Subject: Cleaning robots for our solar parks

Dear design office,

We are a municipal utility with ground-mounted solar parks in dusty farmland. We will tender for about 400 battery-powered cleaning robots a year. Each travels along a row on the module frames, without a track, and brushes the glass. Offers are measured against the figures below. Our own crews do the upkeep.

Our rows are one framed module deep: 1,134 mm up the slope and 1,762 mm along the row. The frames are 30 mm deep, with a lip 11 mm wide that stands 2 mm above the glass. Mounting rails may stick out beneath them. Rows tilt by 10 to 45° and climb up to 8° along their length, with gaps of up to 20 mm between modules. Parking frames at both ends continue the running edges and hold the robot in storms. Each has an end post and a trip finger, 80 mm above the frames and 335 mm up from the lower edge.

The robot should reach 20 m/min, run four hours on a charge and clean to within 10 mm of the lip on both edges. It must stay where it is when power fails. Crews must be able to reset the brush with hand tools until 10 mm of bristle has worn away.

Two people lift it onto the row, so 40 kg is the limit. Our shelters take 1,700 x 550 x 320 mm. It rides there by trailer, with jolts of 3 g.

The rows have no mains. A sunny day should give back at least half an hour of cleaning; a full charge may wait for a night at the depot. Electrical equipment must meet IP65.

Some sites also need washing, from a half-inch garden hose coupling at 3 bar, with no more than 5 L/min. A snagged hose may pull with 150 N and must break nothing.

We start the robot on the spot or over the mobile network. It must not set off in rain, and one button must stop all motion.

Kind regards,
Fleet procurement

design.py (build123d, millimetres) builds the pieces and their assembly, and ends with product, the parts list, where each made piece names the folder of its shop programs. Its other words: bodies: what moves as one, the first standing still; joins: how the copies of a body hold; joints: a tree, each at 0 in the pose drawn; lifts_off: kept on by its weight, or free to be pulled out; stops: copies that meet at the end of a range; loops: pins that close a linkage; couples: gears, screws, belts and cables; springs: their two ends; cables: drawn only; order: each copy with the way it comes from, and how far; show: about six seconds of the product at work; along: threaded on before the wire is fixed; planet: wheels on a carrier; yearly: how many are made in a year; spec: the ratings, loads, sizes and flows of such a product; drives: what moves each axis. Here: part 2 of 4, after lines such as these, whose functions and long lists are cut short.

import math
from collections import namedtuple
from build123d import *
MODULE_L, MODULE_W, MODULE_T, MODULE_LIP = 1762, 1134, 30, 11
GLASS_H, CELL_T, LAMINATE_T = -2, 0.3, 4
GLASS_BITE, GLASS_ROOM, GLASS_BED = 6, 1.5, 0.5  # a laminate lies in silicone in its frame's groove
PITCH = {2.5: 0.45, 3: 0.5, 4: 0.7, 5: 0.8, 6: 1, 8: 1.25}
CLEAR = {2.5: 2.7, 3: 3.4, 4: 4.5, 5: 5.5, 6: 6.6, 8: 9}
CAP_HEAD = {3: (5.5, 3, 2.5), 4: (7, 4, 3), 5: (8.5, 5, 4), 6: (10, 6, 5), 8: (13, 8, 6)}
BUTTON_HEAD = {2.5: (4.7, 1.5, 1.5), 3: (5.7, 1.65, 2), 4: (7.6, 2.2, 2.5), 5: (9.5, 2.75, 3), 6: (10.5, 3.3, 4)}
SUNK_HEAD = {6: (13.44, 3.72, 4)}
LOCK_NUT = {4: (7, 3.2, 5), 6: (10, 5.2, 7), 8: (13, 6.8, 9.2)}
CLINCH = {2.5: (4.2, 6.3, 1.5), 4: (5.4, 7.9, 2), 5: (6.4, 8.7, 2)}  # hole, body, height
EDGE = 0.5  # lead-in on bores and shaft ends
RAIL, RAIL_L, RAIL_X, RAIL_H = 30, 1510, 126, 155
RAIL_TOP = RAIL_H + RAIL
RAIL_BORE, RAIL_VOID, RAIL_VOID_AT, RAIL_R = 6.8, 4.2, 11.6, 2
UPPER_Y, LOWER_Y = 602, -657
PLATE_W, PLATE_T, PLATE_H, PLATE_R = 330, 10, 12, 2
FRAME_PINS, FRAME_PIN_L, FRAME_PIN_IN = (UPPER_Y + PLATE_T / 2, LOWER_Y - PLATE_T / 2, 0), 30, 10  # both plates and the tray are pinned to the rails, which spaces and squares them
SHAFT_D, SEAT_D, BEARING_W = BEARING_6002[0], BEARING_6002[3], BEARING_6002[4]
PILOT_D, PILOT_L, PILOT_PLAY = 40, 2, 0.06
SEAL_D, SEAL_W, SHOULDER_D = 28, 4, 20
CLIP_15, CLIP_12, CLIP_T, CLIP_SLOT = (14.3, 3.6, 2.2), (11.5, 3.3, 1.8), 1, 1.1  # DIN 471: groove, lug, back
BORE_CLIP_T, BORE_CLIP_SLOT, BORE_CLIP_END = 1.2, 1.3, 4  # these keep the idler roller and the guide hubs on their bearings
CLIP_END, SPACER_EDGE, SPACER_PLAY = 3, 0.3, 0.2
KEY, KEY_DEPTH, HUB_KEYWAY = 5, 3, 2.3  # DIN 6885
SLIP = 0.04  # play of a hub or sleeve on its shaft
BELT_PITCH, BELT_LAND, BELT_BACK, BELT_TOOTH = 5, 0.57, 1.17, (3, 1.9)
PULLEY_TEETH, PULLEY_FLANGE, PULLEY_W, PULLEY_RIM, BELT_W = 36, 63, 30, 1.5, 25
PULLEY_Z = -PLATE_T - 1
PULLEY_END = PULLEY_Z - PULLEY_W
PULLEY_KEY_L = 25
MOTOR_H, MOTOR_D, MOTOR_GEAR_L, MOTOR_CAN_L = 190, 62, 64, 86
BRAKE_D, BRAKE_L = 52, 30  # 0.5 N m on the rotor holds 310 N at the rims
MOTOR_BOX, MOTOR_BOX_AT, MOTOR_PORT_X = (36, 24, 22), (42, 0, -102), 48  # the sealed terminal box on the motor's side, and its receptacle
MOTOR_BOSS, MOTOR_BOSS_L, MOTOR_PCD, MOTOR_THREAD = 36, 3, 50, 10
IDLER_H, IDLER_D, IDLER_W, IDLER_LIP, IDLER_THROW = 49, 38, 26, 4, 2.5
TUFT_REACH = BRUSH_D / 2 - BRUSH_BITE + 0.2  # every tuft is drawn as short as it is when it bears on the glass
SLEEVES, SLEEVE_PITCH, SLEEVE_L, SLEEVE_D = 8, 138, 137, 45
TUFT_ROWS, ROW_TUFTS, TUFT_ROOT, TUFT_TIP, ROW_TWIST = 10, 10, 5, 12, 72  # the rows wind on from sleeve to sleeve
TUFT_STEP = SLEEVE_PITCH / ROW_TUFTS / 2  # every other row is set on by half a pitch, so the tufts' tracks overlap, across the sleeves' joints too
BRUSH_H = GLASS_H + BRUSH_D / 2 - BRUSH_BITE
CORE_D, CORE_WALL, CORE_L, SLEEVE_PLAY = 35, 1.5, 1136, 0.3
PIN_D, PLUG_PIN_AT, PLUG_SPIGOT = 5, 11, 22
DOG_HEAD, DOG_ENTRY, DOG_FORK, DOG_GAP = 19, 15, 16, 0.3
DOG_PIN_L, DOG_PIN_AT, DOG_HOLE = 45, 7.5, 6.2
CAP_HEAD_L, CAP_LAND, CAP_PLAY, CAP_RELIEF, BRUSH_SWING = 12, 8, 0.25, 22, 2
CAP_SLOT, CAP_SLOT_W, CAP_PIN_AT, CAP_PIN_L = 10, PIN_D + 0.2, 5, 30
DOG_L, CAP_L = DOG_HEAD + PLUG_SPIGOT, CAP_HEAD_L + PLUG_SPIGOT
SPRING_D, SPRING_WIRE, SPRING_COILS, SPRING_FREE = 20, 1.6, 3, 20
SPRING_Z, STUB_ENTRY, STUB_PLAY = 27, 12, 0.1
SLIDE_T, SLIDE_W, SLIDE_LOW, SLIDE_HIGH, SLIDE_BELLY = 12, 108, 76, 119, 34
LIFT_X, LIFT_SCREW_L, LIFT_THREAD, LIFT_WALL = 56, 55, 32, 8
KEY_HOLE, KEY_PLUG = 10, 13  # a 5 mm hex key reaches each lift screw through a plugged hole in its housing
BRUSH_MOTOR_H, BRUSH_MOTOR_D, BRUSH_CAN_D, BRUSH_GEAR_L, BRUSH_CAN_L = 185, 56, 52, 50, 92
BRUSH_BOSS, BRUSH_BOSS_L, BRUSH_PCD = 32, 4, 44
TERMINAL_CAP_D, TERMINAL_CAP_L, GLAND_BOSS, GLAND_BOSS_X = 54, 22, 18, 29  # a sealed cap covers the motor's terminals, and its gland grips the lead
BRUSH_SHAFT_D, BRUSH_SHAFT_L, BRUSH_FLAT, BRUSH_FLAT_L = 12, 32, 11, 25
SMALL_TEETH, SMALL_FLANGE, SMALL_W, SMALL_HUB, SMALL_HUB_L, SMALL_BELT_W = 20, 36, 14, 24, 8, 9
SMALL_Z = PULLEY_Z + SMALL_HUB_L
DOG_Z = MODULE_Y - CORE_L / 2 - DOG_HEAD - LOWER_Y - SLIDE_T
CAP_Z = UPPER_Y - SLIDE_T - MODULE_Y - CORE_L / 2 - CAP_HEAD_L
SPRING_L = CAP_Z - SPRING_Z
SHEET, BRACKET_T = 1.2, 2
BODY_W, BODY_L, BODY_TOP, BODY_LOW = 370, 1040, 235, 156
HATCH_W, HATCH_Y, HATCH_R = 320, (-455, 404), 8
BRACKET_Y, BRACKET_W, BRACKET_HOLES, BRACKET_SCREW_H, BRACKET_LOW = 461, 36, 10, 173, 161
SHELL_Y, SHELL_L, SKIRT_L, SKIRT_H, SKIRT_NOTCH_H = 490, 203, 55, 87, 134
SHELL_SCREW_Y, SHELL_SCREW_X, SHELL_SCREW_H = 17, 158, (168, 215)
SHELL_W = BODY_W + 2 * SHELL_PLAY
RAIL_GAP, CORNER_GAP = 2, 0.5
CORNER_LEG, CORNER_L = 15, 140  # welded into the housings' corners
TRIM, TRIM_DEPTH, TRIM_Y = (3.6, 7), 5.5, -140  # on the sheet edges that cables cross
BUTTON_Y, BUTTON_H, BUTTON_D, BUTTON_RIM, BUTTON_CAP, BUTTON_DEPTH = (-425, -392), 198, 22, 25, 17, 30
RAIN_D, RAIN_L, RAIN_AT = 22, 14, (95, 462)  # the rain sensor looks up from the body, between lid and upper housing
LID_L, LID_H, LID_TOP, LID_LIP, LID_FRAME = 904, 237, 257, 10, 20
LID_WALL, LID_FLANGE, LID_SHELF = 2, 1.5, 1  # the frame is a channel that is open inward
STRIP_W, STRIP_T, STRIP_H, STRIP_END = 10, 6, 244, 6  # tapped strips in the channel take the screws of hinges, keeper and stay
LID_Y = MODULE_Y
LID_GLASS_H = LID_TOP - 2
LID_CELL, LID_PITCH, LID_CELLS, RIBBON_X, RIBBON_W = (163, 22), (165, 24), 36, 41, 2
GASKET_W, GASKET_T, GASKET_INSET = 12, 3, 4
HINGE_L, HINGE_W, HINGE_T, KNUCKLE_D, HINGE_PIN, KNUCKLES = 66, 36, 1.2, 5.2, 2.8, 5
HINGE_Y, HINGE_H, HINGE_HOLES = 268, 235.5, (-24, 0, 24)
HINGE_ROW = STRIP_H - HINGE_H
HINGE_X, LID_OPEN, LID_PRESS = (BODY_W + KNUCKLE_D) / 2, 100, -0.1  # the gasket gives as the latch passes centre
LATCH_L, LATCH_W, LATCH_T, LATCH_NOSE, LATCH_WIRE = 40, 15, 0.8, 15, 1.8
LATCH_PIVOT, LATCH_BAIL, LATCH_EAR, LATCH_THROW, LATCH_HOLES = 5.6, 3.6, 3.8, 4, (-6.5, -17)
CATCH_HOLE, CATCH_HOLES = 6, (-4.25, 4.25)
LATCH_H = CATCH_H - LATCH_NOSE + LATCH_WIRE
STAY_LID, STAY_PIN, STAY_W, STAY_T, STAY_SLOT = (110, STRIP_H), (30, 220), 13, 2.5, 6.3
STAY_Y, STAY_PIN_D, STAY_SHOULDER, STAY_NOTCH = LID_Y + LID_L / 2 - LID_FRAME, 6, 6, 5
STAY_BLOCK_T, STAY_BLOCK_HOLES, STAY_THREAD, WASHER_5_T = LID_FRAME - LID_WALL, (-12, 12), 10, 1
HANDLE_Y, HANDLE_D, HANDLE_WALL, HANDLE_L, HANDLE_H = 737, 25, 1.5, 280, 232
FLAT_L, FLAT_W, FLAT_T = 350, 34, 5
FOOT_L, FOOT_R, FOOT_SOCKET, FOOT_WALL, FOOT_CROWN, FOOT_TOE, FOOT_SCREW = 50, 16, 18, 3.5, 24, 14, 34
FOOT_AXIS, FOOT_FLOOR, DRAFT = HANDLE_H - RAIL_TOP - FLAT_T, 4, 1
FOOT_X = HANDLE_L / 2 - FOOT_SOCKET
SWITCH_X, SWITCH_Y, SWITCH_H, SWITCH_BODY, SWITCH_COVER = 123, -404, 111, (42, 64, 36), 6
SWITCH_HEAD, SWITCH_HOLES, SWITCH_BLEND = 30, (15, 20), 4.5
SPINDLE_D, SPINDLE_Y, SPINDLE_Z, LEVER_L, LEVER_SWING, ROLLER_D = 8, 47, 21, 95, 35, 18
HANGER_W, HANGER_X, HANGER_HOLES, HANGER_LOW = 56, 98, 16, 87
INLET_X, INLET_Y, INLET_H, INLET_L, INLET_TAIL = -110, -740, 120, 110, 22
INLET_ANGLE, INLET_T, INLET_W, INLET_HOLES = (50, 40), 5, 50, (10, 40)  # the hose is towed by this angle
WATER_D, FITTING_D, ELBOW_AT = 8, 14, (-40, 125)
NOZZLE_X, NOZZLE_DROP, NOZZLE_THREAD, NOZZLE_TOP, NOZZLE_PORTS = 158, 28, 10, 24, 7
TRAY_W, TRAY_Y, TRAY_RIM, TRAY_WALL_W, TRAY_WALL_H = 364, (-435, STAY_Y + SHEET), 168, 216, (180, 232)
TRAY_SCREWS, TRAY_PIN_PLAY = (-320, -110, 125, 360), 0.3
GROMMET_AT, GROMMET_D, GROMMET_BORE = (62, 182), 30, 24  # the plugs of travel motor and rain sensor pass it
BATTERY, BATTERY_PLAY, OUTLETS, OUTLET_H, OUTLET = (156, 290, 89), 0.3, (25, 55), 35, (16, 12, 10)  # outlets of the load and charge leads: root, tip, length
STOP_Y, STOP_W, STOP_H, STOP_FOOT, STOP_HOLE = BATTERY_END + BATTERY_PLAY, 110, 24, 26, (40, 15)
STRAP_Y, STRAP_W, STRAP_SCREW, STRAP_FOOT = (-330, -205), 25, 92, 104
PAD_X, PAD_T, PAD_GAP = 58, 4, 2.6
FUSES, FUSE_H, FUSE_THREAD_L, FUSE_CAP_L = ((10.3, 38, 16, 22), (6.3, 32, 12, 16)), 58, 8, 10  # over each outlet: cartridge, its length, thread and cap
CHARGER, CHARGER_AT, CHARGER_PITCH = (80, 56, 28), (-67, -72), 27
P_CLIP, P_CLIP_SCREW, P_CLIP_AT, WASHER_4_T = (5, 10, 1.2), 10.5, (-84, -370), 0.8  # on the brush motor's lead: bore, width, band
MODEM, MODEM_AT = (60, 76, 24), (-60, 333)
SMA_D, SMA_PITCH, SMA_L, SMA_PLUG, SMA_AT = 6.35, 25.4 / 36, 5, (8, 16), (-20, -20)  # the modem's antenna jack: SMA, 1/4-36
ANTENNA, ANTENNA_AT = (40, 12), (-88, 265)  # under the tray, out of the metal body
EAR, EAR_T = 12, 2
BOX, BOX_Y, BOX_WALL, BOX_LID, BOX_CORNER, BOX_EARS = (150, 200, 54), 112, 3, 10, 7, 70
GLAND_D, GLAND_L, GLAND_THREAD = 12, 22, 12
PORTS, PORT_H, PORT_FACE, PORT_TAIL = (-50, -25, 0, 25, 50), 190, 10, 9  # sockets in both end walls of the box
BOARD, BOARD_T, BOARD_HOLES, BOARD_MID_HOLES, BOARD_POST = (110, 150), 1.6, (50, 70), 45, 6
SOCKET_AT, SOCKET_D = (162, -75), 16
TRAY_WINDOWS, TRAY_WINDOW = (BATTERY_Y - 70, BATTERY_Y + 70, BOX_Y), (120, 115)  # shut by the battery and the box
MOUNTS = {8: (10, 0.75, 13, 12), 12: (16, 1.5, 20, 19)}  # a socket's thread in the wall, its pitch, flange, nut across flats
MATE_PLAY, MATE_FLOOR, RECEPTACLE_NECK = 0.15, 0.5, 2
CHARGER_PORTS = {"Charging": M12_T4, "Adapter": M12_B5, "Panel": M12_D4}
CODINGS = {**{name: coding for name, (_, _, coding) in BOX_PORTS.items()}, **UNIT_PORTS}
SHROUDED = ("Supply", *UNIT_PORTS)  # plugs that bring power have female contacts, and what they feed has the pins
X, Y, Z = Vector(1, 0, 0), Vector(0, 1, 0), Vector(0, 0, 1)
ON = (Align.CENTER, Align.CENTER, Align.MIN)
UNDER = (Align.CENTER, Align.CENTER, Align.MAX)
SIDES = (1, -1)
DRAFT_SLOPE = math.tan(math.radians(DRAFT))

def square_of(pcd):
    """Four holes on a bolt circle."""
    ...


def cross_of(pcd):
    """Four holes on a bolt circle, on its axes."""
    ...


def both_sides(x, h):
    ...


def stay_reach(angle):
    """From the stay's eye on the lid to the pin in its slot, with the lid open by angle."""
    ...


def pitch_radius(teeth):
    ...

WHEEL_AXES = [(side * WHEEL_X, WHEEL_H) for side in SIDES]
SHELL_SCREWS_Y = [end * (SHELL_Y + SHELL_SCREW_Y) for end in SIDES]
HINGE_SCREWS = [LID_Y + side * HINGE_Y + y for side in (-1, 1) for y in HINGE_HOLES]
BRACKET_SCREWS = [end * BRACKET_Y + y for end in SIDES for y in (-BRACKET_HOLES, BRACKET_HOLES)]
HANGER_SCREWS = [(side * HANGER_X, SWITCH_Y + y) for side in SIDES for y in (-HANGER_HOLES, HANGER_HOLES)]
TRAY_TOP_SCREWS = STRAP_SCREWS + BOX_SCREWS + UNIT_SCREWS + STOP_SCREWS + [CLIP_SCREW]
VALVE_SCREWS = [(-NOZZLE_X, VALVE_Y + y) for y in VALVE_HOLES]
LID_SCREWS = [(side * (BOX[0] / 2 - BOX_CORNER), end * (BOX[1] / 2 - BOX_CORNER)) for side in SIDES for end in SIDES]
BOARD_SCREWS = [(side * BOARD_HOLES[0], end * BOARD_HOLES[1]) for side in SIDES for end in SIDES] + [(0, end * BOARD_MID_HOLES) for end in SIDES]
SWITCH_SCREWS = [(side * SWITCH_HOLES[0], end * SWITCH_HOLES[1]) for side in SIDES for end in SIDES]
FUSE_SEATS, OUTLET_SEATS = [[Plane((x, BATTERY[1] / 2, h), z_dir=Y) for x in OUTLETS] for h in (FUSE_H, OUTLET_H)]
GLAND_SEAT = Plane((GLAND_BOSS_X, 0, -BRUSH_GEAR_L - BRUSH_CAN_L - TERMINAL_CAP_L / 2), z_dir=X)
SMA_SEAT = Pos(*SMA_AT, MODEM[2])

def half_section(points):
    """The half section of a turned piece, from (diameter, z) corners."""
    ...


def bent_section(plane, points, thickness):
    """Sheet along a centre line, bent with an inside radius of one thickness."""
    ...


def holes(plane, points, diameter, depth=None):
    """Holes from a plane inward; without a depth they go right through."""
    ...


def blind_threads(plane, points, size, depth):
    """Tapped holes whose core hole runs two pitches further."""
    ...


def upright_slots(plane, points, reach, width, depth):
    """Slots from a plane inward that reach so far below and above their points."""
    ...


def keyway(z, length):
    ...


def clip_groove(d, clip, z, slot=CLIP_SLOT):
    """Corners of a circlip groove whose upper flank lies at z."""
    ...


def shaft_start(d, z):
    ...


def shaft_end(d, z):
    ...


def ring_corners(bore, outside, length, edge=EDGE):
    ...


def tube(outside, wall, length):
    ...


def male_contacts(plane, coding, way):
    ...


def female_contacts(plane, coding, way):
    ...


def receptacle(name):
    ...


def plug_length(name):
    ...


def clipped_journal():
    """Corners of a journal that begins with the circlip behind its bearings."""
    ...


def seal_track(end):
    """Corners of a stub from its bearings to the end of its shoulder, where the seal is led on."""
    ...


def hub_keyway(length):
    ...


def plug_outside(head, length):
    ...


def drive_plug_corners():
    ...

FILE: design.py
def make_drive_plug():
    with BuildPart() as plug:
        revolve(half_section(drive_plug_corners()), Axis.Z)
        upright_slots(Plane.XY.offset(DOG_FORK), [(0, 0)], (0, CORE_D), SHAFT_D, DOG_FORK)
        holes(Plane.YZ, [(0, DOG_PIN_AT)], DOG_HOLE)
        holes(Plane.YZ, [(0, DOG_HEAD + PLUG_PIN_AT)], PIN_D)
    return plug.part


def idle_plug_corners():
    return plug_outside(CAP_HEAD_L, CAP_L) + [(CAP_RELIEF, CAP_L), (CAP_RELIEF, CAP_LAND), (SHAFT_D + 2 * EDGE, CAP_LAND),
                                              (SHAFT_D, CAP_LAND - EDGE), (SHAFT_D, EDGE), (SHAFT_D + 2 * EDGE, 0)]


def make_idle_plug():
    with BuildPart() as plug:
        revolve(half_section(idle_plug_corners()), Axis.Z)
        Box(CORE_D, CAP_SLOT_W, CAP_SLOT, align=ON, mode=Mode.SUBTRACT)
        holes(Plane.YZ, [(0, CAP_HEAD_L + PLUG_PIN_AT)], PIN_D)
    return plug.part


DOG_TAIL = SMALL_Z - SMALL_HUB_L - SMALL_W - SLIDE_T


def dog_stub_corners():
    seat, nose = BRUSH_SHAFT_D - SLIP, SHAFT_D - STUB_PLAY
    return (shaft_start(seat, DOG_TAIL) + [(seat, -PILOT_L - CLIP_END)] + clipped_journal()[1:] + seal_track(DOG_Z - DOG_GAP)
            + [(nose, DOG_Z - DOG_GAP)] + shaft_end(nose, DOG_Z + DOG_ENTRY))


def make_dog_stub():
    with BuildPart() as stub:
        revolve(half_section(dog_stub_corners()), Axis.Z)
        holes(Plane.YZ, [(0, DOG_Z + DOG_PIN_AT)], DOG_HOLE)
        with Locations((BRUSH_FLAT, 0, DOG_TAIL)):
            Box(BRUSH_SHAFT_D, BRUSH_SHAFT_D, BRUSH_FLAT_L, align=ON, mode=Mode.SUBTRACT)  # flat for the set screw
    return stub.part


def spring_stub_corners():
    return clipped_journal() + seal_track(SPRING_Z) + [(SHAFT_D - CAP_PLAY, SPRING_Z)] + shaft_end(SHAFT_D - CAP_PLAY, CAP_Z + STUB_ENTRY)


def make_spring_stub():
    with BuildPart() as stub:
        revolve(half_section(spring_stub_corners()), Axis.Z)
        holes(Plane.YZ, [(0, CAP_Z + CAP_PIN_AT)], PIN_D)
    return stub.part


def make_brush_spring():
    with BuildPart() as spring:
        add(tube(SPRING_D, SPRING_WIRE, SPRING_L))
    return spring.part


# Body, housings and brackets


def make_body():
    side, top = (BODY_W - SHEET) / 2, BODY_TOP - SHEET / 2
    right, left = Plane.YZ.offset(BODY_W / 2), Plane.YZ.offset(SHEET - BODY_W / 2)
    with BuildPart() as body:
        extrude(bent_section(Plane.XZ, [(-side, BODY_LOW), (-side, top), (side, top), (side, BODY_LOW)], SHEET), amount=BODY_L / 2, both=True)
        with BuildSketch(Plane.XY.offset(BODY_TOP)):
            with Locations((0, sum(HATCH_Y) / 2)):
                RectangleRounded(HATCH_W, HATCH_Y[1] - HATCH_Y[0], HATCH_R)
        extrude(amount=-SHEET, mode=Mode.SUBTRACT)
        holes(Plane.XY, [(way * SHELL_SCREW_X, y) for way in SIDES for y in SHELL_SCREWS_Y], CLINCH[4][0])
        holes(Plane.XY, [RAIN_AT], FITTING_D + 0.4)
        holes(Plane.YZ, [(y, h) for y in SHELL_SCREWS_Y for h in SHELL_SCREW_H], CLINCH[4][0])
        holes(Plane.YZ, [(y, BRACKET_SCREW_H) for y in BRACKET_SCREWS], CLEAR[5])
        holes(right, [(y, HINGE_H - HINGE_ROW) for y in HINGE_SCREWS], CLINCH[4][0], SHEET)
        holes(right, [(y, BUTTON_H) for y in BUTTON_Y], BUTTON_D + 0.2, SHEET)
        holes(left, [(LID_Y, LATCH_H + drop) for drop in LATCH_HOLES], CLINCH[2.5][0], SHEET)
    return body.part


def end_housing(lift_y, elbow):
    side, top, wall = (SHELL_W + SHEET) / 2, BODY_TOP + SHEET / 2, SHELL_L - SHEET / 2
    flat, notch = BODY_TOP - SHEET, SHELL_L - SKIRT_L
    with BuildPart() as housing:
        extrude(bent_section(Plane.XZ, [(-side, flat - 1), (-side, top), (side, top), (side, flat - 1)], SHEET), amount=2 * SHEET - SHELL_L)
        extrude(bent_section(Plane.YZ, [(notch, top), (wall, top), (wall, flat - 1)], SHEET), amount=SHELL_W / 2 - SHEET, both=True)
        with BuildSketch(Plane.YZ.offset(SHELL_W / 2), Plane.YZ.offset(-SHELL_W / 2 - SHEET)):
            Polygon((0, BODY_LOW), (notch, SKIRT_NOTCH_H), (notch, SKIRT_H), (SHELL_L, SKIRT_H), (SHELL_L, flat - 1), (0, flat - 1), align=None)
        extrude(amount=SHEET)
        with BuildSketch(Plane.XZ.offset(-SHELL_L)):
            with Locations((0, (SKIRT_H + flat - 1) / 2)):
                Rectangle(SHELL_W - 2 * CORNER_GAP, flat - 1 - SKIRT_H)
            with Locations(*[(way * RAIL_X, RAIL_TOP + RAIL_GAP) for way in SIDES]):
                # open below, so that the housing lifts off the rails with the handle in place
                RectangleRounded(RAIL + 2 * RAIL_GAP, RAIL_TOP, RAIL_R, align=(Align.CENTER, Align.MAX), mode=Mode.SUBTRACT)
            if elbow:
                with Locations((-ELBOW_AT[0], ELBOW_AT[1])):
                    Circle(FITTING_D / 2 + 0.2, mode=Mode.SUBTRACT)
        extrude(amount=SHEET)
        with Locations(*[(way * side, wall, flat - 1) for way in SIDES]):
            Box(5 * SHEET, 5 * SHEET, 4 * SHEET, align=ON, mode=Mode.SUBTRACT)  # bend reliefs
        holes(Plane.XY, [(way * SHELL_SCREW_X, SHELL_SCREW_Y) for way in SIDES], CLEAR[4])
        holes(Plane.YZ, [(SHELL_SCREW_Y, h) for h in SHELL_SCREW_H], CLEAR[4])
        holes(Plane.XY, [(LIFT_X, lift_y - SHELL_Y)], KEY_HOLE)
    return housing.part


def make_end_housing():
    return end_housing(UPPER_Y - SLIDE_T / 2, elbow=False)


def make_lower_end_housing():
    return end_housing(-LOWER_Y - SLIDE_T / 2, elbow=True)


def make_housing_corner():
    mid = -SHEET / 2
    with BuildPart() as corner:
        extrude(bent_section(Plane.XY, [(mid, -CORNER_LEG), (mid, mid), (-CORNER_LEG, mid)], SHEET), amount=CORNER_L, dir=Z)
    return corner.part


def make_tray():
    floor, side, ends = RAIL_H - SHEET / 2, (TRAY_W - SHEET) / 2, (TRAY_Y[0] + SHEET / 2, TRAY_Y[1] - SHEET / 2)
    walls = [(ends[0], TRAY_WALL_H[0]), (ends[0], floor), (ends[1], floor), (ends[1], TRAY_WALL_H[1])]
    bulkhead = Plane.XZ.offset(-STAY_Y)
    with BuildPart() as tray:
        trough = bent_section(Plane.XZ.offset(-TRAY_Y[0] - 4 * SHEET), [(-side, TRAY_RIM), (-side, floor), (side, floor), (side, TRAY_RIM)], SHEET)
        extrude(trough, amount=TRAY_Y[1] - TRAY_Y[0] - 8 * SHEET, dir=Y)
        extrude(bent_section(Plane.YZ, walls, SHEET), amount=TRAY_WALL_W / 2, both=True)
        holes(Plane.XY, [(way * RAIL_X, y) for way in SIDES for y in TRAY_SCREWS], CLEAR[6])
        holes(Plane.XY, HANGER_SCREWS + TRAY_TOP_SCREWS, CLINCH[4][0])
        holes(Plane.XY, both_sides(RAIL_X, FRAME_PINS[2]), PIN_D + TRAY_PIN_PLAY)
        holes(Plane.XY, VALVE_SCREWS, CLEAR[4])
        holes(Plane.XY, [(way * NOZZLE_X, LID_Y) for way in SIDES], NOZZLE_THREAD + 0.2)
        holes(Plane.XY, [SOCKET_AT], SOCKET_D + 0.2)
        holes(Plane.XY, [ANTENNA_AT], FITTING_D + 0.4)
        with BuildSketch(Plane.XY.offset(RAIL_H)):
            with Locations(*[(0, y) for y in TRAY_WINDOWS]):
                RectangleRounded(*TRAY_WINDOW, HATCH_R)
        extrude(amount=-SHEET, mode=Mode.SUBTRACT)
        holes(bulkhead, [GROMMET_AT], GROMMET_D, SHEET)
        holes(bulkhead, [STAY_PIN], CLINCH[5][0], SHEET)
    return tray.part


def make_body_bracket():
    wall, top = BODY_W / 2 - SHEET - BRACKET_T / 2, RAIL_TOP + BRACKET_T / 2
    with BuildPart() as bracket:
        extrude(bent_section(Plane.XZ, [(RAIL_X - RAIL / 2, top), (wall, top), (wall, BRACKET_LOW)], BRACKET_T), amount=BRACKET_W / 2, both=True)
        holes(Plane.XY, [(RAIL_X, 0)], CLEAR[6])
        holes(Plane.YZ, [(side * BRACKET_HOLES, BRACKET_SCREW_H) for side in SIDES], CLINCH[5][0])
    return bracket.part


def make_switch_hanger():
    wall, top = SWITCH_X - BRACKET_T / 2, RAIL_H - SHEET - BRACKET_T / 2
    with BuildPart() as hanger:
        extrude(bent_section(Plane.XZ, [(HANGER_X - 10, top), (wall, top), (wall, HANGER_LOW)], BRACKET_T), amount=HANGER_W / 2, both=True)
        holes(Plane.XY, [(HANGER_X, side * HANGER_HOLES) for side in SIDES], CLEAR[4])
        holes(Plane.YZ, [(y, SWITCH_H + h) for h, y in SWITCH_SCREWS], CLEAR[5])
    return hanger.part


def make_inlet_bracket():
    """Drawn with x down, y along the travel and z along the rail; one leg lies under the rail."""
    down, across = INLET_ANGLE
    with BuildPart() as bracket:
        with BuildSketch():
            Polygon((0, 0), (down, 0), (down, INLET_T), (INLET_T, INLET_T), (INLET_T, across), (0, across), align=None)
        extrude(amount=INLET_W)
        holes(Plane.YZ, [(INLET_X + INLET_T + RAIL_X, z) for z in INLET_HOLES], CLEAR[6])
        holes(Plane.XZ, [(RAIL_H - INLET_H, INLET_Y + RAIL_L / 2)], FITTING_D + 0.5)
    return bracket.part


def make_battery_strap():
    side, top, foot = BATTERY[0] / 2 + BATTERY_PLAY + SHEET / 2, BATTERY[2] + PAD_GAP + SHEET / 2, SHEET / 2
    with BuildPart() as strap:
        hat = [(-STRAP_FOOT, foot), (-side, foot), (-side, top), (side, top), (side, foot), (STRAP_FOOT, foot)]
        extrude(bent_section(Plane.XZ, hat, SHEET), amount=STRAP_W / 2, both=True)
        holes(Plane.XY, [(way * STRAP_SCREW, 0) for way in SIDES], CLEAR[4])
    return strap.part


def make_battery_stop():
    mid = BRACKET_T / 2
    with BuildPart() as stop:
        extrude(bent_section(Plane.YZ, [(mid, STOP_H), (mid, mid), (STOP_FOOT, mid)], BRACKET_T), amount=STOP_W / 2, both=True)
        holes(Plane.XY, both_sides(*STOP_HOLE), CLEAR[4])
    return stop.part


def make_lid_stay():
    """With the lid open it drops, and the pin lies in the notch at the end of its slot."""
    shut, end = stay_reach(0).length - 4, stay_reach(LID_OPEN).length - (STAY_SLOT - STAY_PIN_D) / 2
    with BuildPart() as stay:
        with BuildSketch():
            SlotCenterPoint((end / 2, 0), (0, 0), STAY_W)
            SlotCenterPoint((end, -STAY_NOTCH / 2), (end, 0), STAY_W)
            Circle(STAY_SLOT / 2, mode=Mode.SUBTRACT)
            SlotCenterPoint(((shut + end) / 2, 0), (shut, 0), STAY_SLOT, mode=Mode.SUBTRACT)
            SlotCenterPoint((end, -STAY_NOTCH / 2), (end, 0), STAY_SLOT, mode=Mode.SUBTRACT)
        extrude(amount=STAY_T)
    return stay.part


def nut_strip(row, size):
    with BuildPart() as strip:
        Box(STRIP_W, 2 * (row[-1] + STRIP_END), STRIP_T, align=UNDER)
        holes(Plane.XY, [(0, y) for y in row], size)
    return strip.part


def make_hinge_strip():
    return nut_strip(HINGE_HOLES, 4)


def make_catch_strip():
    return nut_strip(CATCH_HOLES, 2.5)


def make_stay_block():
    with BuildPart() as block:
        Box(2 * (STAY_BLOCK_HOLES[-1] + STRIP_END), STRIP_W, STAY_BLOCK_T, align=UNDER)
        blind_threads(Plane.XY, [(0, 0)], 5, STAY_THREAD)
        blind_threads(Plane((0, 0, -STAY_BLOCK_T), x_dir=X, z_dir=-Z), [(x, 0) for x in STAY_BLOCK_HOLES], 4, STAY_THREAD)
    return block.part


def make_control_board():
    with BuildPart() as board:
        Box(*BOARD, BOARD_T, align=ON)
        holes(Plane.XY, BOARD_SCREWS, 3.2)
    return board.part


# Handles


def make_handle_bar():
    with BuildPart() as bar:
        with BuildSketch():
            RectangleRounded(FLAT_L, FLAT_W, PLATE_R)
        extrude(amount=FLAT_T)
        holes(Plane.XY, [(side * (FOOT_X + FOOT_SCREW), 0) for side in SIDES], CLEAR[8])
        with Locations(*[(side * RAIL_X, 0, FLAT_T) for side in SIDES]):
            CounterSinkHole(CLEAR[6] / 2, SUNK_HEAD[6][0] / 2, counter_sink_angle=90)
    return bar.part


def make_handle_tube():
    with BuildPart() as grip:
        add(tube(HANDLE_D, HANDLE_WALL, HANDLE_L))
    return grip.part


def foot_skin():
    crown, lean = FOOT_AXIS + FOOT_R, FOOT_AXIS * DRAFT_SLOPE
    with BuildPart() as skin:
        with BuildSketch(Plane.YZ.offset(-2)):
            with BuildLine():
                Polyline((-FOOT_R, FOOT_AXIS), (-FOOT_R - lean, 0), (FOOT_R + lean, 0), (FOOT_R, FOOT_AXIS))
                ThreePointArc((FOOT_R, FOOT_AXIS), (0, crown), (-FOOT_R, FOOT_AXIS))
            make_face()
        extrude(amount=FOOT_L + 2)
        with BuildSketch(Plane.XZ) as side:
            Polygon((-lean, 0), (FOOT_L, 0), (FOOT_L - FOOT_TOE * DRAFT_SLOPE, FOOT_TOE), (FOOT_CROWN, crown + 1), ((FOOT_R + 1) * DRAFT_SLOPE, crown + 1), align=None)
            fillet([corner for corner in side.vertices() if corner.Y > 0 and corner.X > FOOT_SOCKET], 12)
        extrude(amount=2 * FOOT_R, both=True, mode=Mode.INTERSECT)
    return skin.part


def foot_socket():
    """The tube's socket, with draft toward its mouth."""
    with BuildPart() as socket:
        with Locations(Plane((FOOT_SOCKET, 0, FOOT_AXIS), z_dir=-X)):
            Cone(HANDLE_D / 2 + 0.1, HANDLE_D / 2 + 0.3, FOOT_SOCKET + 2, align=ON)
    return socket.part


def foot_hollow():
    """The room under the socket."""
    with BuildPart() as hollow:
        with BuildSketch():
            with Locations(((FOOT_WALL - 1 + FOOT_SOCKET + 1) / 2, 0)):
                RectangleRounded(FOOT_SOCKET - FOOT_WALL + 2, 2 * (FOOT_R - FOOT_WALL + FOOT_AXIS * DRAFT_SLOPE), 2)
        extrude(amount=FOOT_AXIS, taper=DRAFT)
        with Locations(Plane((0, 0, FOOT_AXIS), z_dir=X)):
            Cylinder(FOOT_R, 2 * FOOT_L, mode=Mode.SUBTRACT)
    return hollow.part


def foot_pocket():
    """The room for the screw's head."""
    with BuildPart() as pocket:
        with BuildSketch(Plane.XY.offset(FOOT_FLOOR)):
            with Locations((FOOT_SCREW, 0)):
                RectangleRounded(2 * (FOOT_SCREW - FOOT_SOCKET - FOOT_WALL), 2 * (FOOT_R - FOOT_WALL), FOOT_WALL)
        extrude(amount=FOOT_AXIS + FOOT_R, taper=-DRAFT)
        fillet(pocket.faces().sort_by(Axis.Z)[0].edges(), FOOT_WALL / 2)
    return pocket.part


def make_handle_foot():
    with BuildPart() as foot:
        add(foot_skin())
        add([foot_socket(), foot_hollow(), foot_pocket()], mode=Mode.SUBTRACT)
        holes(Plane.XY.offset(FOOT_FLOOR), [(FOOT_SCREW, 0)], CLEAR[8], FOOT_FLOOR)
    return foot.part


# Standard parts


def key_socket(z, across, depth):
    with BuildSketch(Plane.XY.offset(z)) as socket:
        RegularPolygon(across / 2, 6, major_radius=False)
    extrude(socket.sketch, amount=-depth, mode=Mode.SUBTRACT)


def hexagon(z, across, height):
    with BuildSketch(Plane.XY.offset(z)) as outline:
        RegularPolygon(across / 2, 6, major_radius=False)
    extrude(outline.sketch, amount=height)


def shank(d, length):
    return [(0, -length), (d - PITCH[d], -length), (d, PITCH[d] / 2 - length)]


def make_cap_screw(d, length):
    head, height, key = CAP_HEAD[d]
    with BuildPart() as screw:
        revolve(half_section(shank(d, length) + [(d, 0), (head, 0), (head, 0.9 * height), (0.9 * head, height), (0, height)]), Axis.Z)
        key_socket(height, key, 0.55 * height)
    return screw.part


def make_button_screw(d, length):
    head, height, key = BUTTON_HEAD[d]
    with BuildPart() as screw:
        with BuildSketch(Plane.XZ):
            with BuildLine():
                Polyline((0.7 * key, height), (0, height), *[(across / 2, z) for across, z in shank(d, length)], (d / 2, 0), (head / 2, 0), (head / 2, 0.15 * height))
                RadiusArc((head / 2, 0.15 * height), (0.7 * key, height), -0.6 * head)
            make_face()
        revolve(axis=Axis.Z)
        key_socket(height, key, 0.6 * height)
    return screw.part


def make_sunk_screw(d, length):
    head, height, key = SUNK_HEAD[d]
    with BuildPart() as screw:
        revolve(half_section(shank(d, length) + [(d, -height), (head, 0), (0, 0)]), Axis.Z)
        key_socket(0, key, 0.6 * height)
    return screw.part


def make_set_screw(d, length):
    with BuildPart() as screw:
        revolve(half_section(shank(d, length) + [(d, 0), (0, 0)]), Axis.Z)
        key_socket(0, d / 2, 2)
    return screw.part

def make_shoulder_screw(shoulder, length, d, thread, head, height):
    with BuildPart() as screw:
        revolve(half_section(shank(d, thread) + [(d, 0), (shoulder, 0), (shoulder, length), (head, length)] + shaft_end(head, length + height)), Axis.Z)
        key_socket(length + height, shoulder / 2, 0.6 * height)
    return screw.part


def make_lock_nut(d):
    across, height, overall = LOCK_NUT[d]
    with BuildPart() as nut:
        hexagon(0, across, height)
        Cylinder(0.47 * across, overall, align=ON)
        Hole(d / 2)
    return nut.part


def make_panel_nut(d, across, height):
    with BuildPart() as nut:
        hexagon(0, across, height)
        Hole(d / 2)
    return nut.part


def make_clinch_nut(d):
    hole, body, height = CLINCH[d]
    with BuildPart() as nut:
        revolve(half_section([(d, -0.9), (hole, -0.9), (hole, 0), (body, 0), (body, height), (d, height)]), Axis.Z)
    return nut.part


def make_hammer_nut():
    with BuildPart() as nut:
        with BuildSketch(Plane.YZ):
            Polygon((-8, 0), (-8, -2.4), (-6.2, -4.2), (6.2, -4.2), (8, -2.4), (8, 0), (3.9, 0), (3.9, 1.6), (-3.9, 1.6), (-3.9, 0), align=None)
        extrude(amount=3.9, both=True)
        Hole(3)
    return nut.part


def make_ring(bore, outside, width):
    with BuildPart() as ring:
        add(tube(outside, (outside - bore) / 2, width))
    return ring.part


def make_inner_ring(bearing):
    bore, inner, _, _, width = bearing
    with BuildPart() as ring:
        revolve(half_section([(bore + 0.6, 0), (inner, 0), (inner, width), (bore + 0.6, width), (bore, width - 0.3), (bore, 0.3)]), Axis.Z)
    return ring.part


def make_outer_ring(bearing):
    """With the balls and both seals."""
    _, inner, lip, outside, width = bearing
    with BuildPart() as ring:
        revolve(half_section([(lip, 0), (outside - 0.6, 0), (outside, 0.3), (outside, width - 0.3), (outside - 0.6, width), (lip, width),
                              (lip, width - 0.3), (inner + 0.1, width - 0.3), (inner + 0.1, 0.3), (lip, 0.3)]), Axis.Z)
    return ring.part


def make_lip_seal(shaft, outside, width):
    with BuildPart() as seal:
        revolve(half_section([(outside, 0.4), (outside, width), (shaft + 1, width), (shaft, width - 0.5), (shaft, 1), (shaft + 2, 1),
                              (shaft + 3, width - 1), (outside - 2, width - 1), (outside - 2, 0.4)]), Axis.Z)
    return seal.part


def make_circlip(clip):
    groove, lug, back = clip
    with BuildPart() as ring:
        with BuildSketch():
            with Locations((0, 0.2 * back)):
                Circle(groove / 2 + 0.8 * back)
            Rectangle(10, groove, align=(Align.CENTER, Align.MAX))
            Circle(groove / 2 + lug, mode=Mode.INTERSECT)
            Circle(groove / 2, mode=Mode.SUBTRACT)
            Rectangle(3.3, groove, align=(Align.CENTER, Align.MAX), mode=Mode.SUBTRACT)
            with PolarLocations((groove + lug) / 2, 2, 247, 46, endpoint=True):
                Circle(0.85, mode=Mode.SUBTRACT)
        extrude(amount=CLIP_T)
    return ring.part


def make_bore_circlip(clip):
    groove, lug, back, hole, gap = clip
    reach = groove / 2 - lug + hole
    turn = math.degrees(math.asin((gap / 2 + hole) / reach))
    with BuildPart() as ring:
        with BuildSketch():
            Circle(groove / 2)
            with Locations((0, -0.2 * back)):
                Circle(groove / 2 - 0.8 * back, mode=Mode.SUBTRACT)
            Rectangle(gap + 4 * hole, groove, align=(Align.CENTER, Align.MAX))
            Circle(groove / 2, mode=Mode.INTERSECT)
            Circle(groove / 2 - lug, mode=Mode.SUBTRACT)
            Rectangle(gap, groove, align=(Align.CENTER, Align.MAX), mode=Mode.SUBTRACT)
            with PolarLocations(reach, 2, 270 - turn, 2 * turn, endpoint=True):
                Circle(hole / 2, mode=Mode.SUBTRACT)
        extrude(amount=BORE_CLIP_T)
    return ring.part


def make_key(length):
    with BuildPart() as key:
        with BuildSketch():
            SlotOverall(length, KEY)
        extrude(amount=KEY)
    return key.part


def make_spring_pin(length):
    with BuildPart() as pin:
        revolve(half_section(ring_corners(PIN_D - 2, PIN_D, length, 0.3)), Axis.Z)
        Box(PIN_D, 0.6, length, align=(Align.MIN, Align.CENTER, Align.MIN), mode=Mode.SUBTRACT)
    return pin.part


def make_key_plug():
    with BuildPart() as plug:
        revolve(half_section([(0, -4), (KEY_HOLE - 1, -4), (KEY_HOLE + 1.2, -SHEET), (KEY_HOLE, -SHEET), (KEY_HOLE, 0), (KEY_PLUG, 0), (KEY_HOLE, 0.6), (0, 0.6)]), Axis.Z)
    return plug.part


def make_box_socket(name):
    """It goes in from inside the box, with its wires and their plug already on."""
    thread, _, flange, _ = MOUNTS[CODINGS[name].thread]
    with BuildPart() as socket:
        revolve(half_section([(0, -PORT_TAIL), (thread, -PORT_TAIL), (thread, -3), (flange, -3), (flange, 0), (thread, 0), (thread, PORT_FACE), (0, PORT_FACE)]), Axis.Z)
        if name in SHROUDED:
            male_contacts(Plane.XY.offset(PORT_FACE), CODINGS[name], 1)
        else:
            female_contacts(Plane.XY.offset(PORT_FACE), CODINGS[name], -1)
    return socket.part


def make_lead_plug(name):
    grip, length = CODINGS[name].grip, plug_length(name)
    with BuildPart() as plug:
        revolve(half_section([(0, 0), (grip, 0), (grip, 10), (grip - 1, 10), (grip - 1, length - 10), (grip * 2 / 3, length), (0, length)]), Axis.Z)
        if name in SHROUDED:
            female_contacts(Plane.XY, CODINGS[name], 1)
        else:
            male_contacts(Plane.XY, CODINGS[name], -1)
    return plug.part


def make_antenna_plug():
    across, length = SMA_PLUG
    with BuildPart() as plug:
        hexagon(0, across, length / 2)
        Cylinder(2.5, length, align=ON)
        Cylinder(SMA_D / 2, SMA_L + MATE_FLOOR, align=ON, mode=Mode.SUBTRACT)
    return plug.part


def make_p_clip():
    bore, wide, band = P_CLIP
    with BuildPart() as clip:
        with BuildSketch(Plane.XZ):
            Rectangle(P_CLIP_SCREW + wide / 2, 2 * band, align=(Align.MIN, Align.MIN))
            with Locations((0, bore / 2 + band)):
                Circle(bore / 2 + band)
                Circle(bore / 2, mode=Mode.SUBTRACT)
        extrude(amount=wide / 2, both=True)
        holes(Plane.XY, [(P_CLIP_SCREW, 0)], CLEAR[4])
    return clip.part


def make_gland():
    with BuildPart() as gland:
        revolve(half_section([(0, -8), (GLAND_D, -8), (GLAND_D, 5.5), (16.7, 5.5), (16.7, 16), (GLAND_D, GLAND_L), (0, GLAND_L)]), Axis.Z)
        hexagon(0, 15, 3.5)
        Hole(3.5)
    return gland.part


def make_grommet(hole, bore):
    with BuildPart() as grommet:
        revolve(half_section([(bore, 2.5), (hole - 1, 2.5), (hole + 2.4, 0), (hole, 0), (hole, -SHEET), (hole + 5, -SHEET), (hole + 5, -SHEET - 2), (bore, -SHEET - 2)]), Axis.Z)
    return grommet.part


def make_edge_trim():
    with BuildPart() as trim:
        with BuildSketch(Plane.XZ):
            with Locations((0, TRIM[1] / 2 - TRIM_DEPTH)):
                RectangleRounded(*TRIM, 1)
            Rectangle(SHEET - 0.2, TRIM_DEPTH, align=(Align.CENTER, Align.MAX), mode=Mode.SUBTRACT)
        extrude(amount=TRAY_WALL_W / 2, both=True)
    return trim.part


# Drive units


def make_travel_motor():
    end = -MOTOR_GEAR_L - MOTOR_CAN_L
    with BuildPart() as motor:
        revolve(half_section([(0, end), (MOTOR_D - 6, end), (MOTOR_D - 2, end + 2), (MOTOR_D - 2, -MOTOR_GEAR_L), (MOTOR_D, -MOTOR_GEAR_L),
                              (MOTOR_D, 0), (MOTOR_BOSS, 0), (MOTOR_BOSS, MOTOR_BOSS_L), (0, MOTOR_BOSS_L)]), Axis.Z)
        with Locations((0, 0, end)):
            Cylinder(BRAKE_D / 2, BRAKE_L, align=UNDER)  # the brake under its cover
        with PolarLocations(MOTOR_D / 2, 12):
            with Locations((0, 0, end + 12)):
                Box(6, 4, MOTOR_CAN_L - 24, align=ON, mode=Mode.SUBTRACT)  # cooling grooves
        with Locations(MOTOR_BOX_AT):
            Box(*MOTOR_BOX, align=ON)
        receptacle("Travel")
        holes(Plane.XY, square_of(MOTOR_PCD), 5, MOTOR_THREAD)
        holes(Plane.XY.offset(MOTOR_BOSS_L), [(0, 0)], SHOULDER_D + 0.2, 20)
    return motor.part


def make_travel_shaft():
    with BuildPart() as shaft:
        revolve(half_section(shaft_start(SHAFT_D, PULLEY_END - CLIP_END) + clip_groove(SHAFT_D, CLIP_15, PULLEY_END)
                             + [(SHAFT_D, PULLEY_Z), (SHOULDER_D, PULLEY_Z), (SHOULDER_D, 20 - MOTOR_BOSS_L), (0, 20 - MOTOR_BOSS_L)]), Axis.Z)
        keyway(PULLEY_Z - PULLEY_W / 2, PULLEY_KEY_L)
    return shaft.part


def make_brush_motor():
    end = -BRUSH_GEAR_L - BRUSH_CAN_L
    cap = shaft_start(TERMINAL_CAP_D, end - TERMINAL_CAP_L) + [(TERMINAL_CAP_D, end)]
    with BuildPart() as motor:
        revolve(half_section(cap + [(BRUSH_CAN_D, end), (BRUSH_CAN_D, -BRUSH_GEAR_L), (BRUSH_MOTOR_D, -BRUSH_GEAR_L),
                                    (BRUSH_MOTOR_D, 0), (BRUSH_BOSS, 0), (BRUSH_BOSS, BRUSH_BOSS_L), (0, BRUSH_BOSS_L)]), Axis.Z)
        with Locations(GLAND_SEAT):
            Cylinder(GLAND_BOSS / 2, GLAND_BOSS_X, align=UNDER)
        holes(GLAND_SEAT, [(0, 0)], GLAND_D, GLAND_THREAD)
        holes(Plane.XY, cross_of(BRUSH_PCD), 5, MOTOR_THREAD)
        holes(Plane.XY.offset(BRUSH_BOSS_L), [(0, 0)], BRUSH_SHAFT_D + 0.2, BRUSH_BOSS_L + MOTOR_THREAD)
    return motor.part


def make_brush_motor_shaft():
    with BuildPart() as shaft:
        revolve(half_section(shaft_start(BRUSH_SHAFT_D, -BRUSH_SHAFT_L) + [(BRUSH_SHAFT_D, MOTOR_THREAD), (0, MOTOR_THREAD)]), Axis.Z)
        with Locations((BRUSH_FLAT, 0, -BRUSH_SHAFT_L)):
            Box(BRUSH_SHAFT_D, BRUSH_SHAFT_D, BRUSH_FLAT_L, align=ON, mode=Mode.SUBTRACT)
    return shaft.part


def pulley_rim(teeth, flange, width):
    tip = pitch_radius(teeth) - BELT_LAND
    with BuildSketch() as face:
        Circle(tip)
        with PolarLocations(tip, teeth):
            SlotOverall(2 * BELT_TOOTH[1] + 0.5, BELT_TOOTH[0] + 0.2, mode=Mode.SUBTRACT)
    extrude(face.sketch, amount=width)
    with Locations((0, 0, 0), (0, 0, width - PULLEY_RIM)):
        Cylinder(flange / 2, PULLEY_RIM, align=ON)


def make_travel_pulley():
    with BuildPart() as pulley:
        pulley_rim(PULLEY_TEETH, PULLEY_FLANGE, PULLEY_W)
        Hole(SHAFT_D / 2)
        hub_keyway(PULLEY_W)
    return pulley.part


def make_brush_pulley():
    with BuildPart() as pulley:
        pulley_rim(SMALL_TEETH, SMALL_FLANGE, SMALL_W)
        Cylinder(SMALL_HUB / 2, SMALL_W + SMALL_HUB_L, align=ON)
        Hole(BRUSH_SHAFT_D / 2)
        holes(Plane.YZ.offset(SMALL_HUB / 2), [(0, SMALL_W + SMALL_HUB_L / 2)], 5, SMALL_HUB / 2)
    return pulley.part


def belt_runs(wheels, out):
    """The straight runs of a line that lies out beyond the pitch line; a wheel with a negative radius bears on the back."""
    runs = []
    for (a, ra), (b, rb) in zip(wheels, wheels[1:] + wheels[:1]):
        line = Vector(b) - Vector(a)
        normal = line.normalized().rotate(Axis.Z, -math.degrees(math.acos((ra - rb) / line.length)))
        runs.append((Vector(a) + normal * (ra + out), Vector(b) + normal * (rb + out)))
    return runs


def belt_teeth(start, end):
    """Corners of the teeth along one straight run."""
    way, (wide, deep) = (end - start).normalized(), BELT_TOOTH
    tooth = [(-wide / 2, 0), (-wide / 5, deep), (wide / 5, deep), (wide / 2, 0)]
    return [start + way * (k * BELT_PITCH + along) + Z.cross(way) * depth for k in range(3, int((end - start).length / BELT_PITCH) - 2) for along, depth in tooth]


def belt_loop(wheels, out, toothed):
    runs = belt_runs(wheels, out)
    with BuildSketch() as loop:
        with BuildLine():
            for (start, end), (following, _) in zip(runs, runs[1:] + runs[:1]):
                Polyline(start, *belt_teeth(start, end) * toothed, end)
                TangentArc(end, following, tangent=end - start)
        make_face()
    return loop.sketch


def make_belt(wheels, width):
    # The teeth that lie in the pulleys are left out
    with BuildPart() as belt:
        with BuildSketch():
            add(belt_loop(wheels, BELT_BACK, False))
            add(belt_loop(wheels, -BELT_LAND, True), mode=Mode.SUBTRACT)
        extrude(amount=width / 2, both=True)
    return belt.part


def make_travel_belt():
    radius = pitch_radius(PULLEY_TEETH)
    return make_belt([(WHEEL_AXES[1], radius), ((0, IDLER_H), -IDLER_D / 2 - BELT_BACK), (WHEEL_AXES[0], radius), ((0, MOTOR_H), radius)], BELT_W)


def make_brush_belt():
    return make_belt([((0, h), pitch_radius(SMALL_TEETH)) for h in (BRUSH_H, BRUSH_MOTOR_H)], SMALL_BELT_W)


def make_brush_sleeve():
    with BuildPart() as tuft:
        for reach, across in ((SLEEVE_D / 2 - 1, TUFT_ROOT), (math.sqrt(TUFT_REACH**2 - (TUFT_TIP / 2) ** 2), TUFT_TIP)):
            with BuildSketch(Plane.YZ.offset(reach)):
                RegularPolygon(across / 2, 6)
        loft(ruled=True)
    stations = [(k + 0.5) * TUFT_STEP for k in range(-ROW_TUFTS, ROW_TUFTS)]
    with BuildPart() as sleeve:
        add(tube(SLEEVE_D, (SLEEVE_D - CORE_D - SLEEVE_PLAY) / 2, SLEEVE_L))
        holes(Plane.YZ, [(0, SLEEVE_L / 2)], PIN_D)
        with Locations(*[Location((0, 0, SLEEVE_L / 2 + z), (0, 0, 360 * (row + 0.5) / TUFT_ROWS + ROW_TWIST * z / SLEEVE_PITCH))
                         for k, z in enumerate(stations) for row in range(k % 2, TUFT_ROWS, 2)]):
            add(tuft.part)
    return sleeve.part


# Charging panel and its fittings


PANEL_SIGHT, PANEL_GLASS = (BODY_W - 2 * LID_LIP, LID_L - 2 * LID_LIP), LID_GLASS_H - LAMINATE_T
MODULE_SIGHT, MODULE_GLASS = (MODULE_L - 2 * MODULE_LIP, MODULE_W - 2 * MODULE_LIP), GLASS_H - CELL_T - LAMINATE_T


def glazing_groove(sight, z, mode):
    """Round a laminate that lies at z behind a frame's opening."""
    with Locations((0, 0, z - GLASS_BED)):
        Box(*[size + 2 * (GLASS_BITE + GLASS_ROOM) for size in sight], LAMINATE_T + 2 * GLASS_BED, align=ON, mode=mode)
        Box(*sight, MODULE_T, align=ON, mode=Mode.SUBTRACT)


def make_laminate(sight):
    return make_slab(*[size + 2 * GLASS_BITE for size in sight], LAMINATE_T)


def make_glazing_bed(sight):
    with BuildPart() as bed:
        glazing_groove(sight, 0, Mode.ADD)
        Box(*[size + 2 * GLASS_BITE for size in sight], LAMINATE_T, align=ON, mode=Mode.SUBTRACT)
    return bed.part


def make_panel_frame():
    with BuildPart() as frame:
        with Locations((0, 0, LID_H)):
            Box(BODY_W, LID_L, LID_TOP - LID_H, align=ON)
            Box(BODY_W - 2 * LID_FRAME, LID_L - 2 * LID_FRAME, LID_FLANGE, align=ON, mode=Mode.SUBTRACT)
        with Locations((0, 0, LID_H + LID_FLANGE)):
            Box(BODY_W - 2 * LID_WALL, LID_L - 2 * LID_WALL, PANEL_GLASS - GLASS_BED - LID_SHELF - LID_H - LID_FLANGE, align=ON, mode=Mode.SUBTRACT)
            Box(*PANEL_SIGHT, LID_TOP - LID_H, align=ON, mode=Mode.SUBTRACT)
        glazing_groove(PANEL_SIGHT, PANEL_GLASS, Mode.SUBTRACT)
        with Locations(*[Location((side * BODY_W / 2, end * LID_L / 2, LID_TOP), (0, 0, 45 * side * end)) for side in SIDES for end in SIDES]):
            Box(3 * LID_LIP, 0.4, 0.8, mode=Mode.SUBTRACT)  # mitres
        holes(Plane.YZ.offset(BODY_W / 2), [(y - LID_Y, STRIP_H) for y in HINGE_SCREWS], CLEAR[4], LID_WALL)
        holes(Plane.YZ.offset(LID_WALL - BODY_W / 2), [(y, STRIP_H) for y in CATCH_HOLES], CLEAR[2.5], LID_WALL)
        holes(Plane.XZ.offset(LID_WALL - LID_L / 2), [(STAY_LID[0] + x, STRIP_H) for x in STAY_BLOCK_HOLES], CLEAR[4], LID_WALL)
    return frame.part


def make_slab(width, length, height):
    with BuildPart() as slab:
        Box(width, length, height, align=ON)
    return slab.part


def make_panel_string():
    with BuildPart() as string:
        with BuildSketch():
            with GridLocations(0, LID_PITCH[1], 1, LID_CELLS):
                Rectangle(*LID_CELL)
            with GridLocations(2 * RIBBON_X, 0, 2, 1):
                Rectangle(RIBBON_W, (LID_CELLS - 1) * LID_PITCH[1])
        extrude(amount=CELL_T)
    return string.part


def make_lid_gasket():
    with BuildPart() as gasket:
        with BuildSketch():
            RectangleRounded(BODY_W - 2 * GASKET_INSET, LID_L - 2 * GASKET_INSET, GASKET_W + 2)
            offset(amount=-GASKET_W, mode=Mode.SUBTRACT)
        extrude(amount=GASKET_T)
    return gasket.part


def make_hinge_leaf(side):
    """Side -1 is the fixed leaf, which holds the pin."""
    pitch, wide = HINGE_L / KNUCKLES, (HINGE_W - KNUCKLE_D) / 2 - 0.2
    pin = Plane((0, 0, KNUCKLE_D / 2), z_dir=Y)
    with BuildPart() as leaf:
        with Locations((side * (HINGE_W - wide) / 2, 0)):
            Box(wide, HINGE_L, HINGE_T, align=ON)
        for k in range(side > 0, KNUCKLES, 2):
            y = (k + 0.5) * pitch - HINGE_L / 2
            with Locations((side * (KNUCKLE_D / 4 + 0.1), y)):
                Box(KNUCKLE_D / 2 + 0.2, pitch - 0.15, HINGE_T, align=ON)
            with Locations(pin.offset(y)):
                Cylinder(KNUCKLE_D / 2, pitch - 0.15)
        with Locations(pin):
            Cylinder(HINGE_PIN / 2 + 0.03 * (side > 0), HINGE_L, mode=Mode.SUBTRACT if side > 0 else Mode.ADD)
        holes(Plane.XY, [(side * HINGE_ROW, y) for y in HINGE_HOLES], CLEAR[4])
    return leaf.part


LEVER_W = LATCH_W - 2 * LATCH_WIRE - 2


def make_latch_base():
    wide, ear, tail = LEVER_W - 2 * LATCH_T - 0.3, LATCH_EAR - LATCH_T - 0.3, 4 - LATCH_HOLES[1]
    pivot = Plane((0, 0, LATCH_PIVOT), z_dir=Y)
    with BuildPart() as base:
        with BuildSketch(Plane.XZ):
            with Locations((0, LATCH_PIVOT)):
                Circle(ear)
                Rectangle(2 * ear, LATCH_PIVOT, align=(Align.CENTER, Align.MAX))
        extrude(amount=wide / 2, both=True)
        Box(3 * ear, wide - 2 * LATCH_T, 4 * LATCH_PIVOT, mode=Mode.SUBTRACT)
        with Locations(((ear - tail) / 2, 0)):
            Box(tail + ear, wide, LATCH_T, align=ON)
        holes(Plane.XY, [(x, 0) for x in LATCH_HOLES], CLEAR[2.5])
        with Locations(pivot):
            Cylinder(1, LEVER_W + 1.4)
        with Locations(*[pivot.offset(side * (LEVER_W / 2 + 0.4)) for side in SIDES]):
            Cylinder(1.6, 0.6)  # rivet heads
    return base.part


def make_latch_lever():
    top, tail = LATCH_PIVOT + LATCH_EAR, LATCH_NOSE - LATCH_L
    with BuildPart() as lever:
        with BuildSketch(Plane.XZ):
            Polygon((0, top), (0.85 * tail, top), (tail, top + 2 * LATCH_T), (tail, top + LATCH_T), (0.85 * tail, top - LATCH_T),
                    (0.7 * tail, top - 2 * LATCH_T), (-LATCH_THROW - 1.5, LATCH_BAIL - 1.8), (0, LATCH_PIVOT - LATCH_EAR), align=None)
            with Locations((0, LATCH_PIVOT)):
                Circle(LATCH_EAR)
                Circle(1.05, mode=Mode.SUBTRACT)
            with Locations((-LATCH_THROW, LATCH_BAIL)):
                Circle(LATCH_WIRE / 2 + 0.05, mode=Mode.SUBTRACT)
        extrude(amount=LEVER_W / 2, both=True)
        with Locations((0, 0, top - LATCH_T), (LATCH_L, 0, top + LATCH_T)):
            Box(2 * LATCH_L, LEVER_W - 2 * LATCH_T, 2 * top, align=UNDER, mode=Mode.SUBTRACT)
    return lever.part


def make_latch_bail():
    y, back, nose = (LATCH_W - LATCH_WIRE) / 2, -LATCH_THROW - LATCH_WIRE / 2, LATCH_NOSE - LATCH_WIRE / 2
    with BuildPart() as bail:
        with BuildLine():
            path = FilletPolyline(*[(x, side * y, LATCH_BAIL) for x, side in ((back, -1), (nose, -1), (nose, 1), (back, 1))], radius=1.3 * LATCH_WIRE)
        with BuildSketch(Plane((back, -y, LATCH_BAIL), z_dir=X)):
            Circle(LATCH_WIRE / 2)
        sweep(path=path)
        with Locations(*[Plane((-LATCH_THROW, side * y, LATCH_BAIL), z_dir=Y * -side) for side in SIDES]):
            Cylinder(LATCH_WIRE / 2 - 0.02, y - LEVER_W / 2 + LATCH_T, align=ON)
    return bail.part


def make_latch_catch():
    """Its hook curls over the bail."""
    curl = LATCH_BAIL + 0.75 * LATCH_WIRE
    with BuildPart() as catch:
        with Locations((CATCH_HOLE - 1, 0)):
            Box(10, LATCH_W, LATCH_T, align=ON)
        with BuildSketch(Plane.XZ):
            with Locations((LATCH_WIRE, curl)):
                Circle(LATCH_WIRE + LATCH_T)
                Circle(LATCH_WIRE, mode=Mode.SUBTRACT)
                Rectangle(LATCH_W, LATCH_W, align=(Align.MAX, Align.MIN), mode=Mode.INTERSECT)
            Rectangle(LATCH_T, curl, align=(Align.MAX, Align.MIN))
        extrude(amount=LATCH_W / 4, both=True)
        holes(Plane.XY, [(CATCH_HOLE, y) for y in CATCH_HOLES], CLEAR[2.5])
    return catch.part


# Switches and sensors


def make_button_body(name):
    with BuildPart() as body:
        revolve(half_section([(0, -BUTTON_DEPTH), (BUTTON_D - 2, -BUTTON_DEPTH), (BUTTON_D - 2, -16), (BUTTON_D, -16), (BUTTON_D, 0), (BUTTON_RIM, 0),
                              (BUTTON_RIM, 1.4), (BUTTON_RIM - 1.6, 2.2), (BUTTON_CAP + 0.2, 2.2), (BUTTON_CAP + 0.2, -3.4), (0, -3.4)]), Axis.Z)
        receptacle(name)
    return body.part


def make_button_cap():
    with BuildPart() as cap:
        revolve(half_section([(0, -0.3), (BUTTON_CAP, -0.3), (BUTTON_CAP, 2.2), (BUTTON_CAP - 0.6, 2.5), (0, 2.5)]), Axis.Z)
    return cap.part


def make_switch_body():
    with BuildPart() as body:
        with BuildSketch():
            RectangleRounded(*SWITCH_BODY[:2], 3)
        extrude(amount=SWITCH_BODY[2])
        with Locations((0, SPINDLE_Y, SPINDLE_Z)):
            Box(SWITCH_HEAD, SWITCH_HEAD, SWITCH_HEAD)
        with Locations(Plane((0, SPINDLE_Y + SWITCH_HEAD / 2, SPINDLE_Z), z_dir=Y)):
            with GridLocations(SWITCH_HEAD - 7, SWITCH_HEAD - 7, 2, 2):
                Cylinder(2.5, 1.5, align=ON)  # head screws
        holes(Plane.YZ, [(SPINDLE_Y, SPINDLE_Z)], SPINDLE_D + 0.1)
        holes(Plane.XY.offset(10), SWITCH_SCREWS, 5, 10)
        holes(Plane.XZ.offset(SWITCH_BODY[1] / 2), [(0, SPINDLE_Z)], GLAND_D, GLAND_THREAD)
    return body.part


def make_switch_cover():
    wide, long, _ = SWITCH_BODY
    with BuildPart() as cover:
        with BuildSketch():
            RectangleRounded(wide, long, 3)
        extrude(amount=SWITCH_COVER)
        with BuildSketch(Plane.XZ):
            RectangleRounded(wide, 2 * SWITCH_COVER, SWITCH_BLEND)
        extrude(amount=long, both=True, mode=Mode.INTERSECT)
        with Locations((0, 0, SWITCH_COVER)):
            with GridLocations(wide - 15, long - 10, 2, 2):
                Cylinder(2.5, 1.2, align=ON)  # cover screws
    return cover.part


def make_switch_lever():
    hub = -SWITCH_HEAD / 2 - 0.2
    with BuildPart() as lever:
        revolve(half_section([(0, hub - 12), (16, hub - 12), (16, hub), (SPINDLE_D, hub), (SPINDLE_D, -hub), (12, -hub), (12, 1.5 - hub), (0, 1.5 - hub)]), Axis.Z)
        with BuildSketch(Plane.XY.offset(hub - 9)):
            SlotCenterPoint((0, (LEVER_L - 14) / 2), (0, LEVER_L), 14)
            SlotCenterPoint((0, LEVER_L / 2), (0, LEVER_L - 14), 6, mode=Mode.SUBTRACT)
        extrude(amount=3)
        with Locations((0, LEVER_L, hub - 9)):
            Cylinder(3, 10, align=UNDER)
        with Locations(Plane((0, -3, hub - 3.5), z_dir=X)):
            Cylinder(2.4, 22)  # clamp screw
    return lever.part


def make_rain_sensor():
    with BuildPart() as sensor:
        revolve(half_section([(0, -RAIN_L), (FITTING_D, -RAIN_L), (FITTING_D, 0), (RAIN_D, 0), (RAIN_D, 2), (RAIN_D - 4, 4), (0, 4)]), Axis.Z)
        receptacle("Sensor")
    return sensor.part


# Electrical units


def make_battery():
    with BuildPart() as battery:
        with BuildSketch():
            RectangleRounded(*BATTERY[:2], 6)
        extrude(amount=BATTERY[2])
        chamfer(battery.faces().sort_by(Axis.Z)[-1].edges(), 2)
        with Locations(*OUTLET_SEATS):
            Cone(OUTLET[0] / 2, OUTLET[1] / 2, OUTLET[2], align=ON)  # moulded sleeves of the load and charge leads
        for seat, (fuse, length, thread, _) in zip(FUSE_SEATS, FUSES):
            holes(seat, [(0, 0)], thread, FUSE_THREAD_L + 2)
            holes(seat, [(0, 0)], fuse + 2 * MATE_PLAY, length + MATE_FLOOR)
    return battery.part


def make_fuse(fuse, length, thread, cap):
    """A cartridge in the screw cap of its holder."""
    with BuildPart() as carrier:
        revolve(half_section(shaft_start(fuse, -length) + [(fuse, -FUSE_THREAD_L), (thread, -FUSE_THREAD_L), (thread, 0), (cap, 0)] + shaft_end(cap, FUSE_CAP_L)), Axis.Z)
    return carrier.part


def make_potted_unit(size, fins):
    wide, long, high = size
    with BuildPart() as unit:
        Box(wide, long, high, align=ON)
        Box(wide + 2 * EAR, long / 3, EAR_T, align=ON)
        holes(Plane.XY, [(side * (wide + EAR) / 2, 0) for side in SIDES], CLEAR[4])
        if fins:
            with Locations((0, 0, high)):
                with GridLocations(wide / (fins + 1), 0, fins, 1):
                    Box(4, long, high / 5, align=UNDER, mode=Mode.SUBTRACT)
    return unit.part


def make_charge_controller():
    with BuildPart() as charger:
        add(make_potted_unit(CHARGER, 7))
        for name in CHARGER_PORTS:
            receptacle(name)
    return charger.part


def make_modem():
    with BuildPart() as modem:
        add(make_potted_unit(MODEM, 0))
        with Locations(SMA_SEAT):
            Cylinder(SMA_D / 2, SMA_L, align=ON)
    return modem.part


def box_shell(height, floor):
    """Walls, floor and corner posts of the control box."""
    with BuildSketch() as outline:
        RectangleRounded(*BOX[:2], BOX_CORNER)
    extrude(outline.sketch, amount=height)
    with BuildSketch(Plane.XY.offset(floor)) as room:
        Rectangle(BOX[0] - 2 * BOX_WALL, BOX[1] - 2 * BOX_WALL)
        with Locations(*LID_SCREWS):
            Rectangle(2 * BOX_CORNER - 2, 2 * BOX_CORNER - 2, mode=Mode.SUBTRACT)
    extrude(room.sketch, amount=height - BOX_WALL, mode=Mode.SUBTRACT)
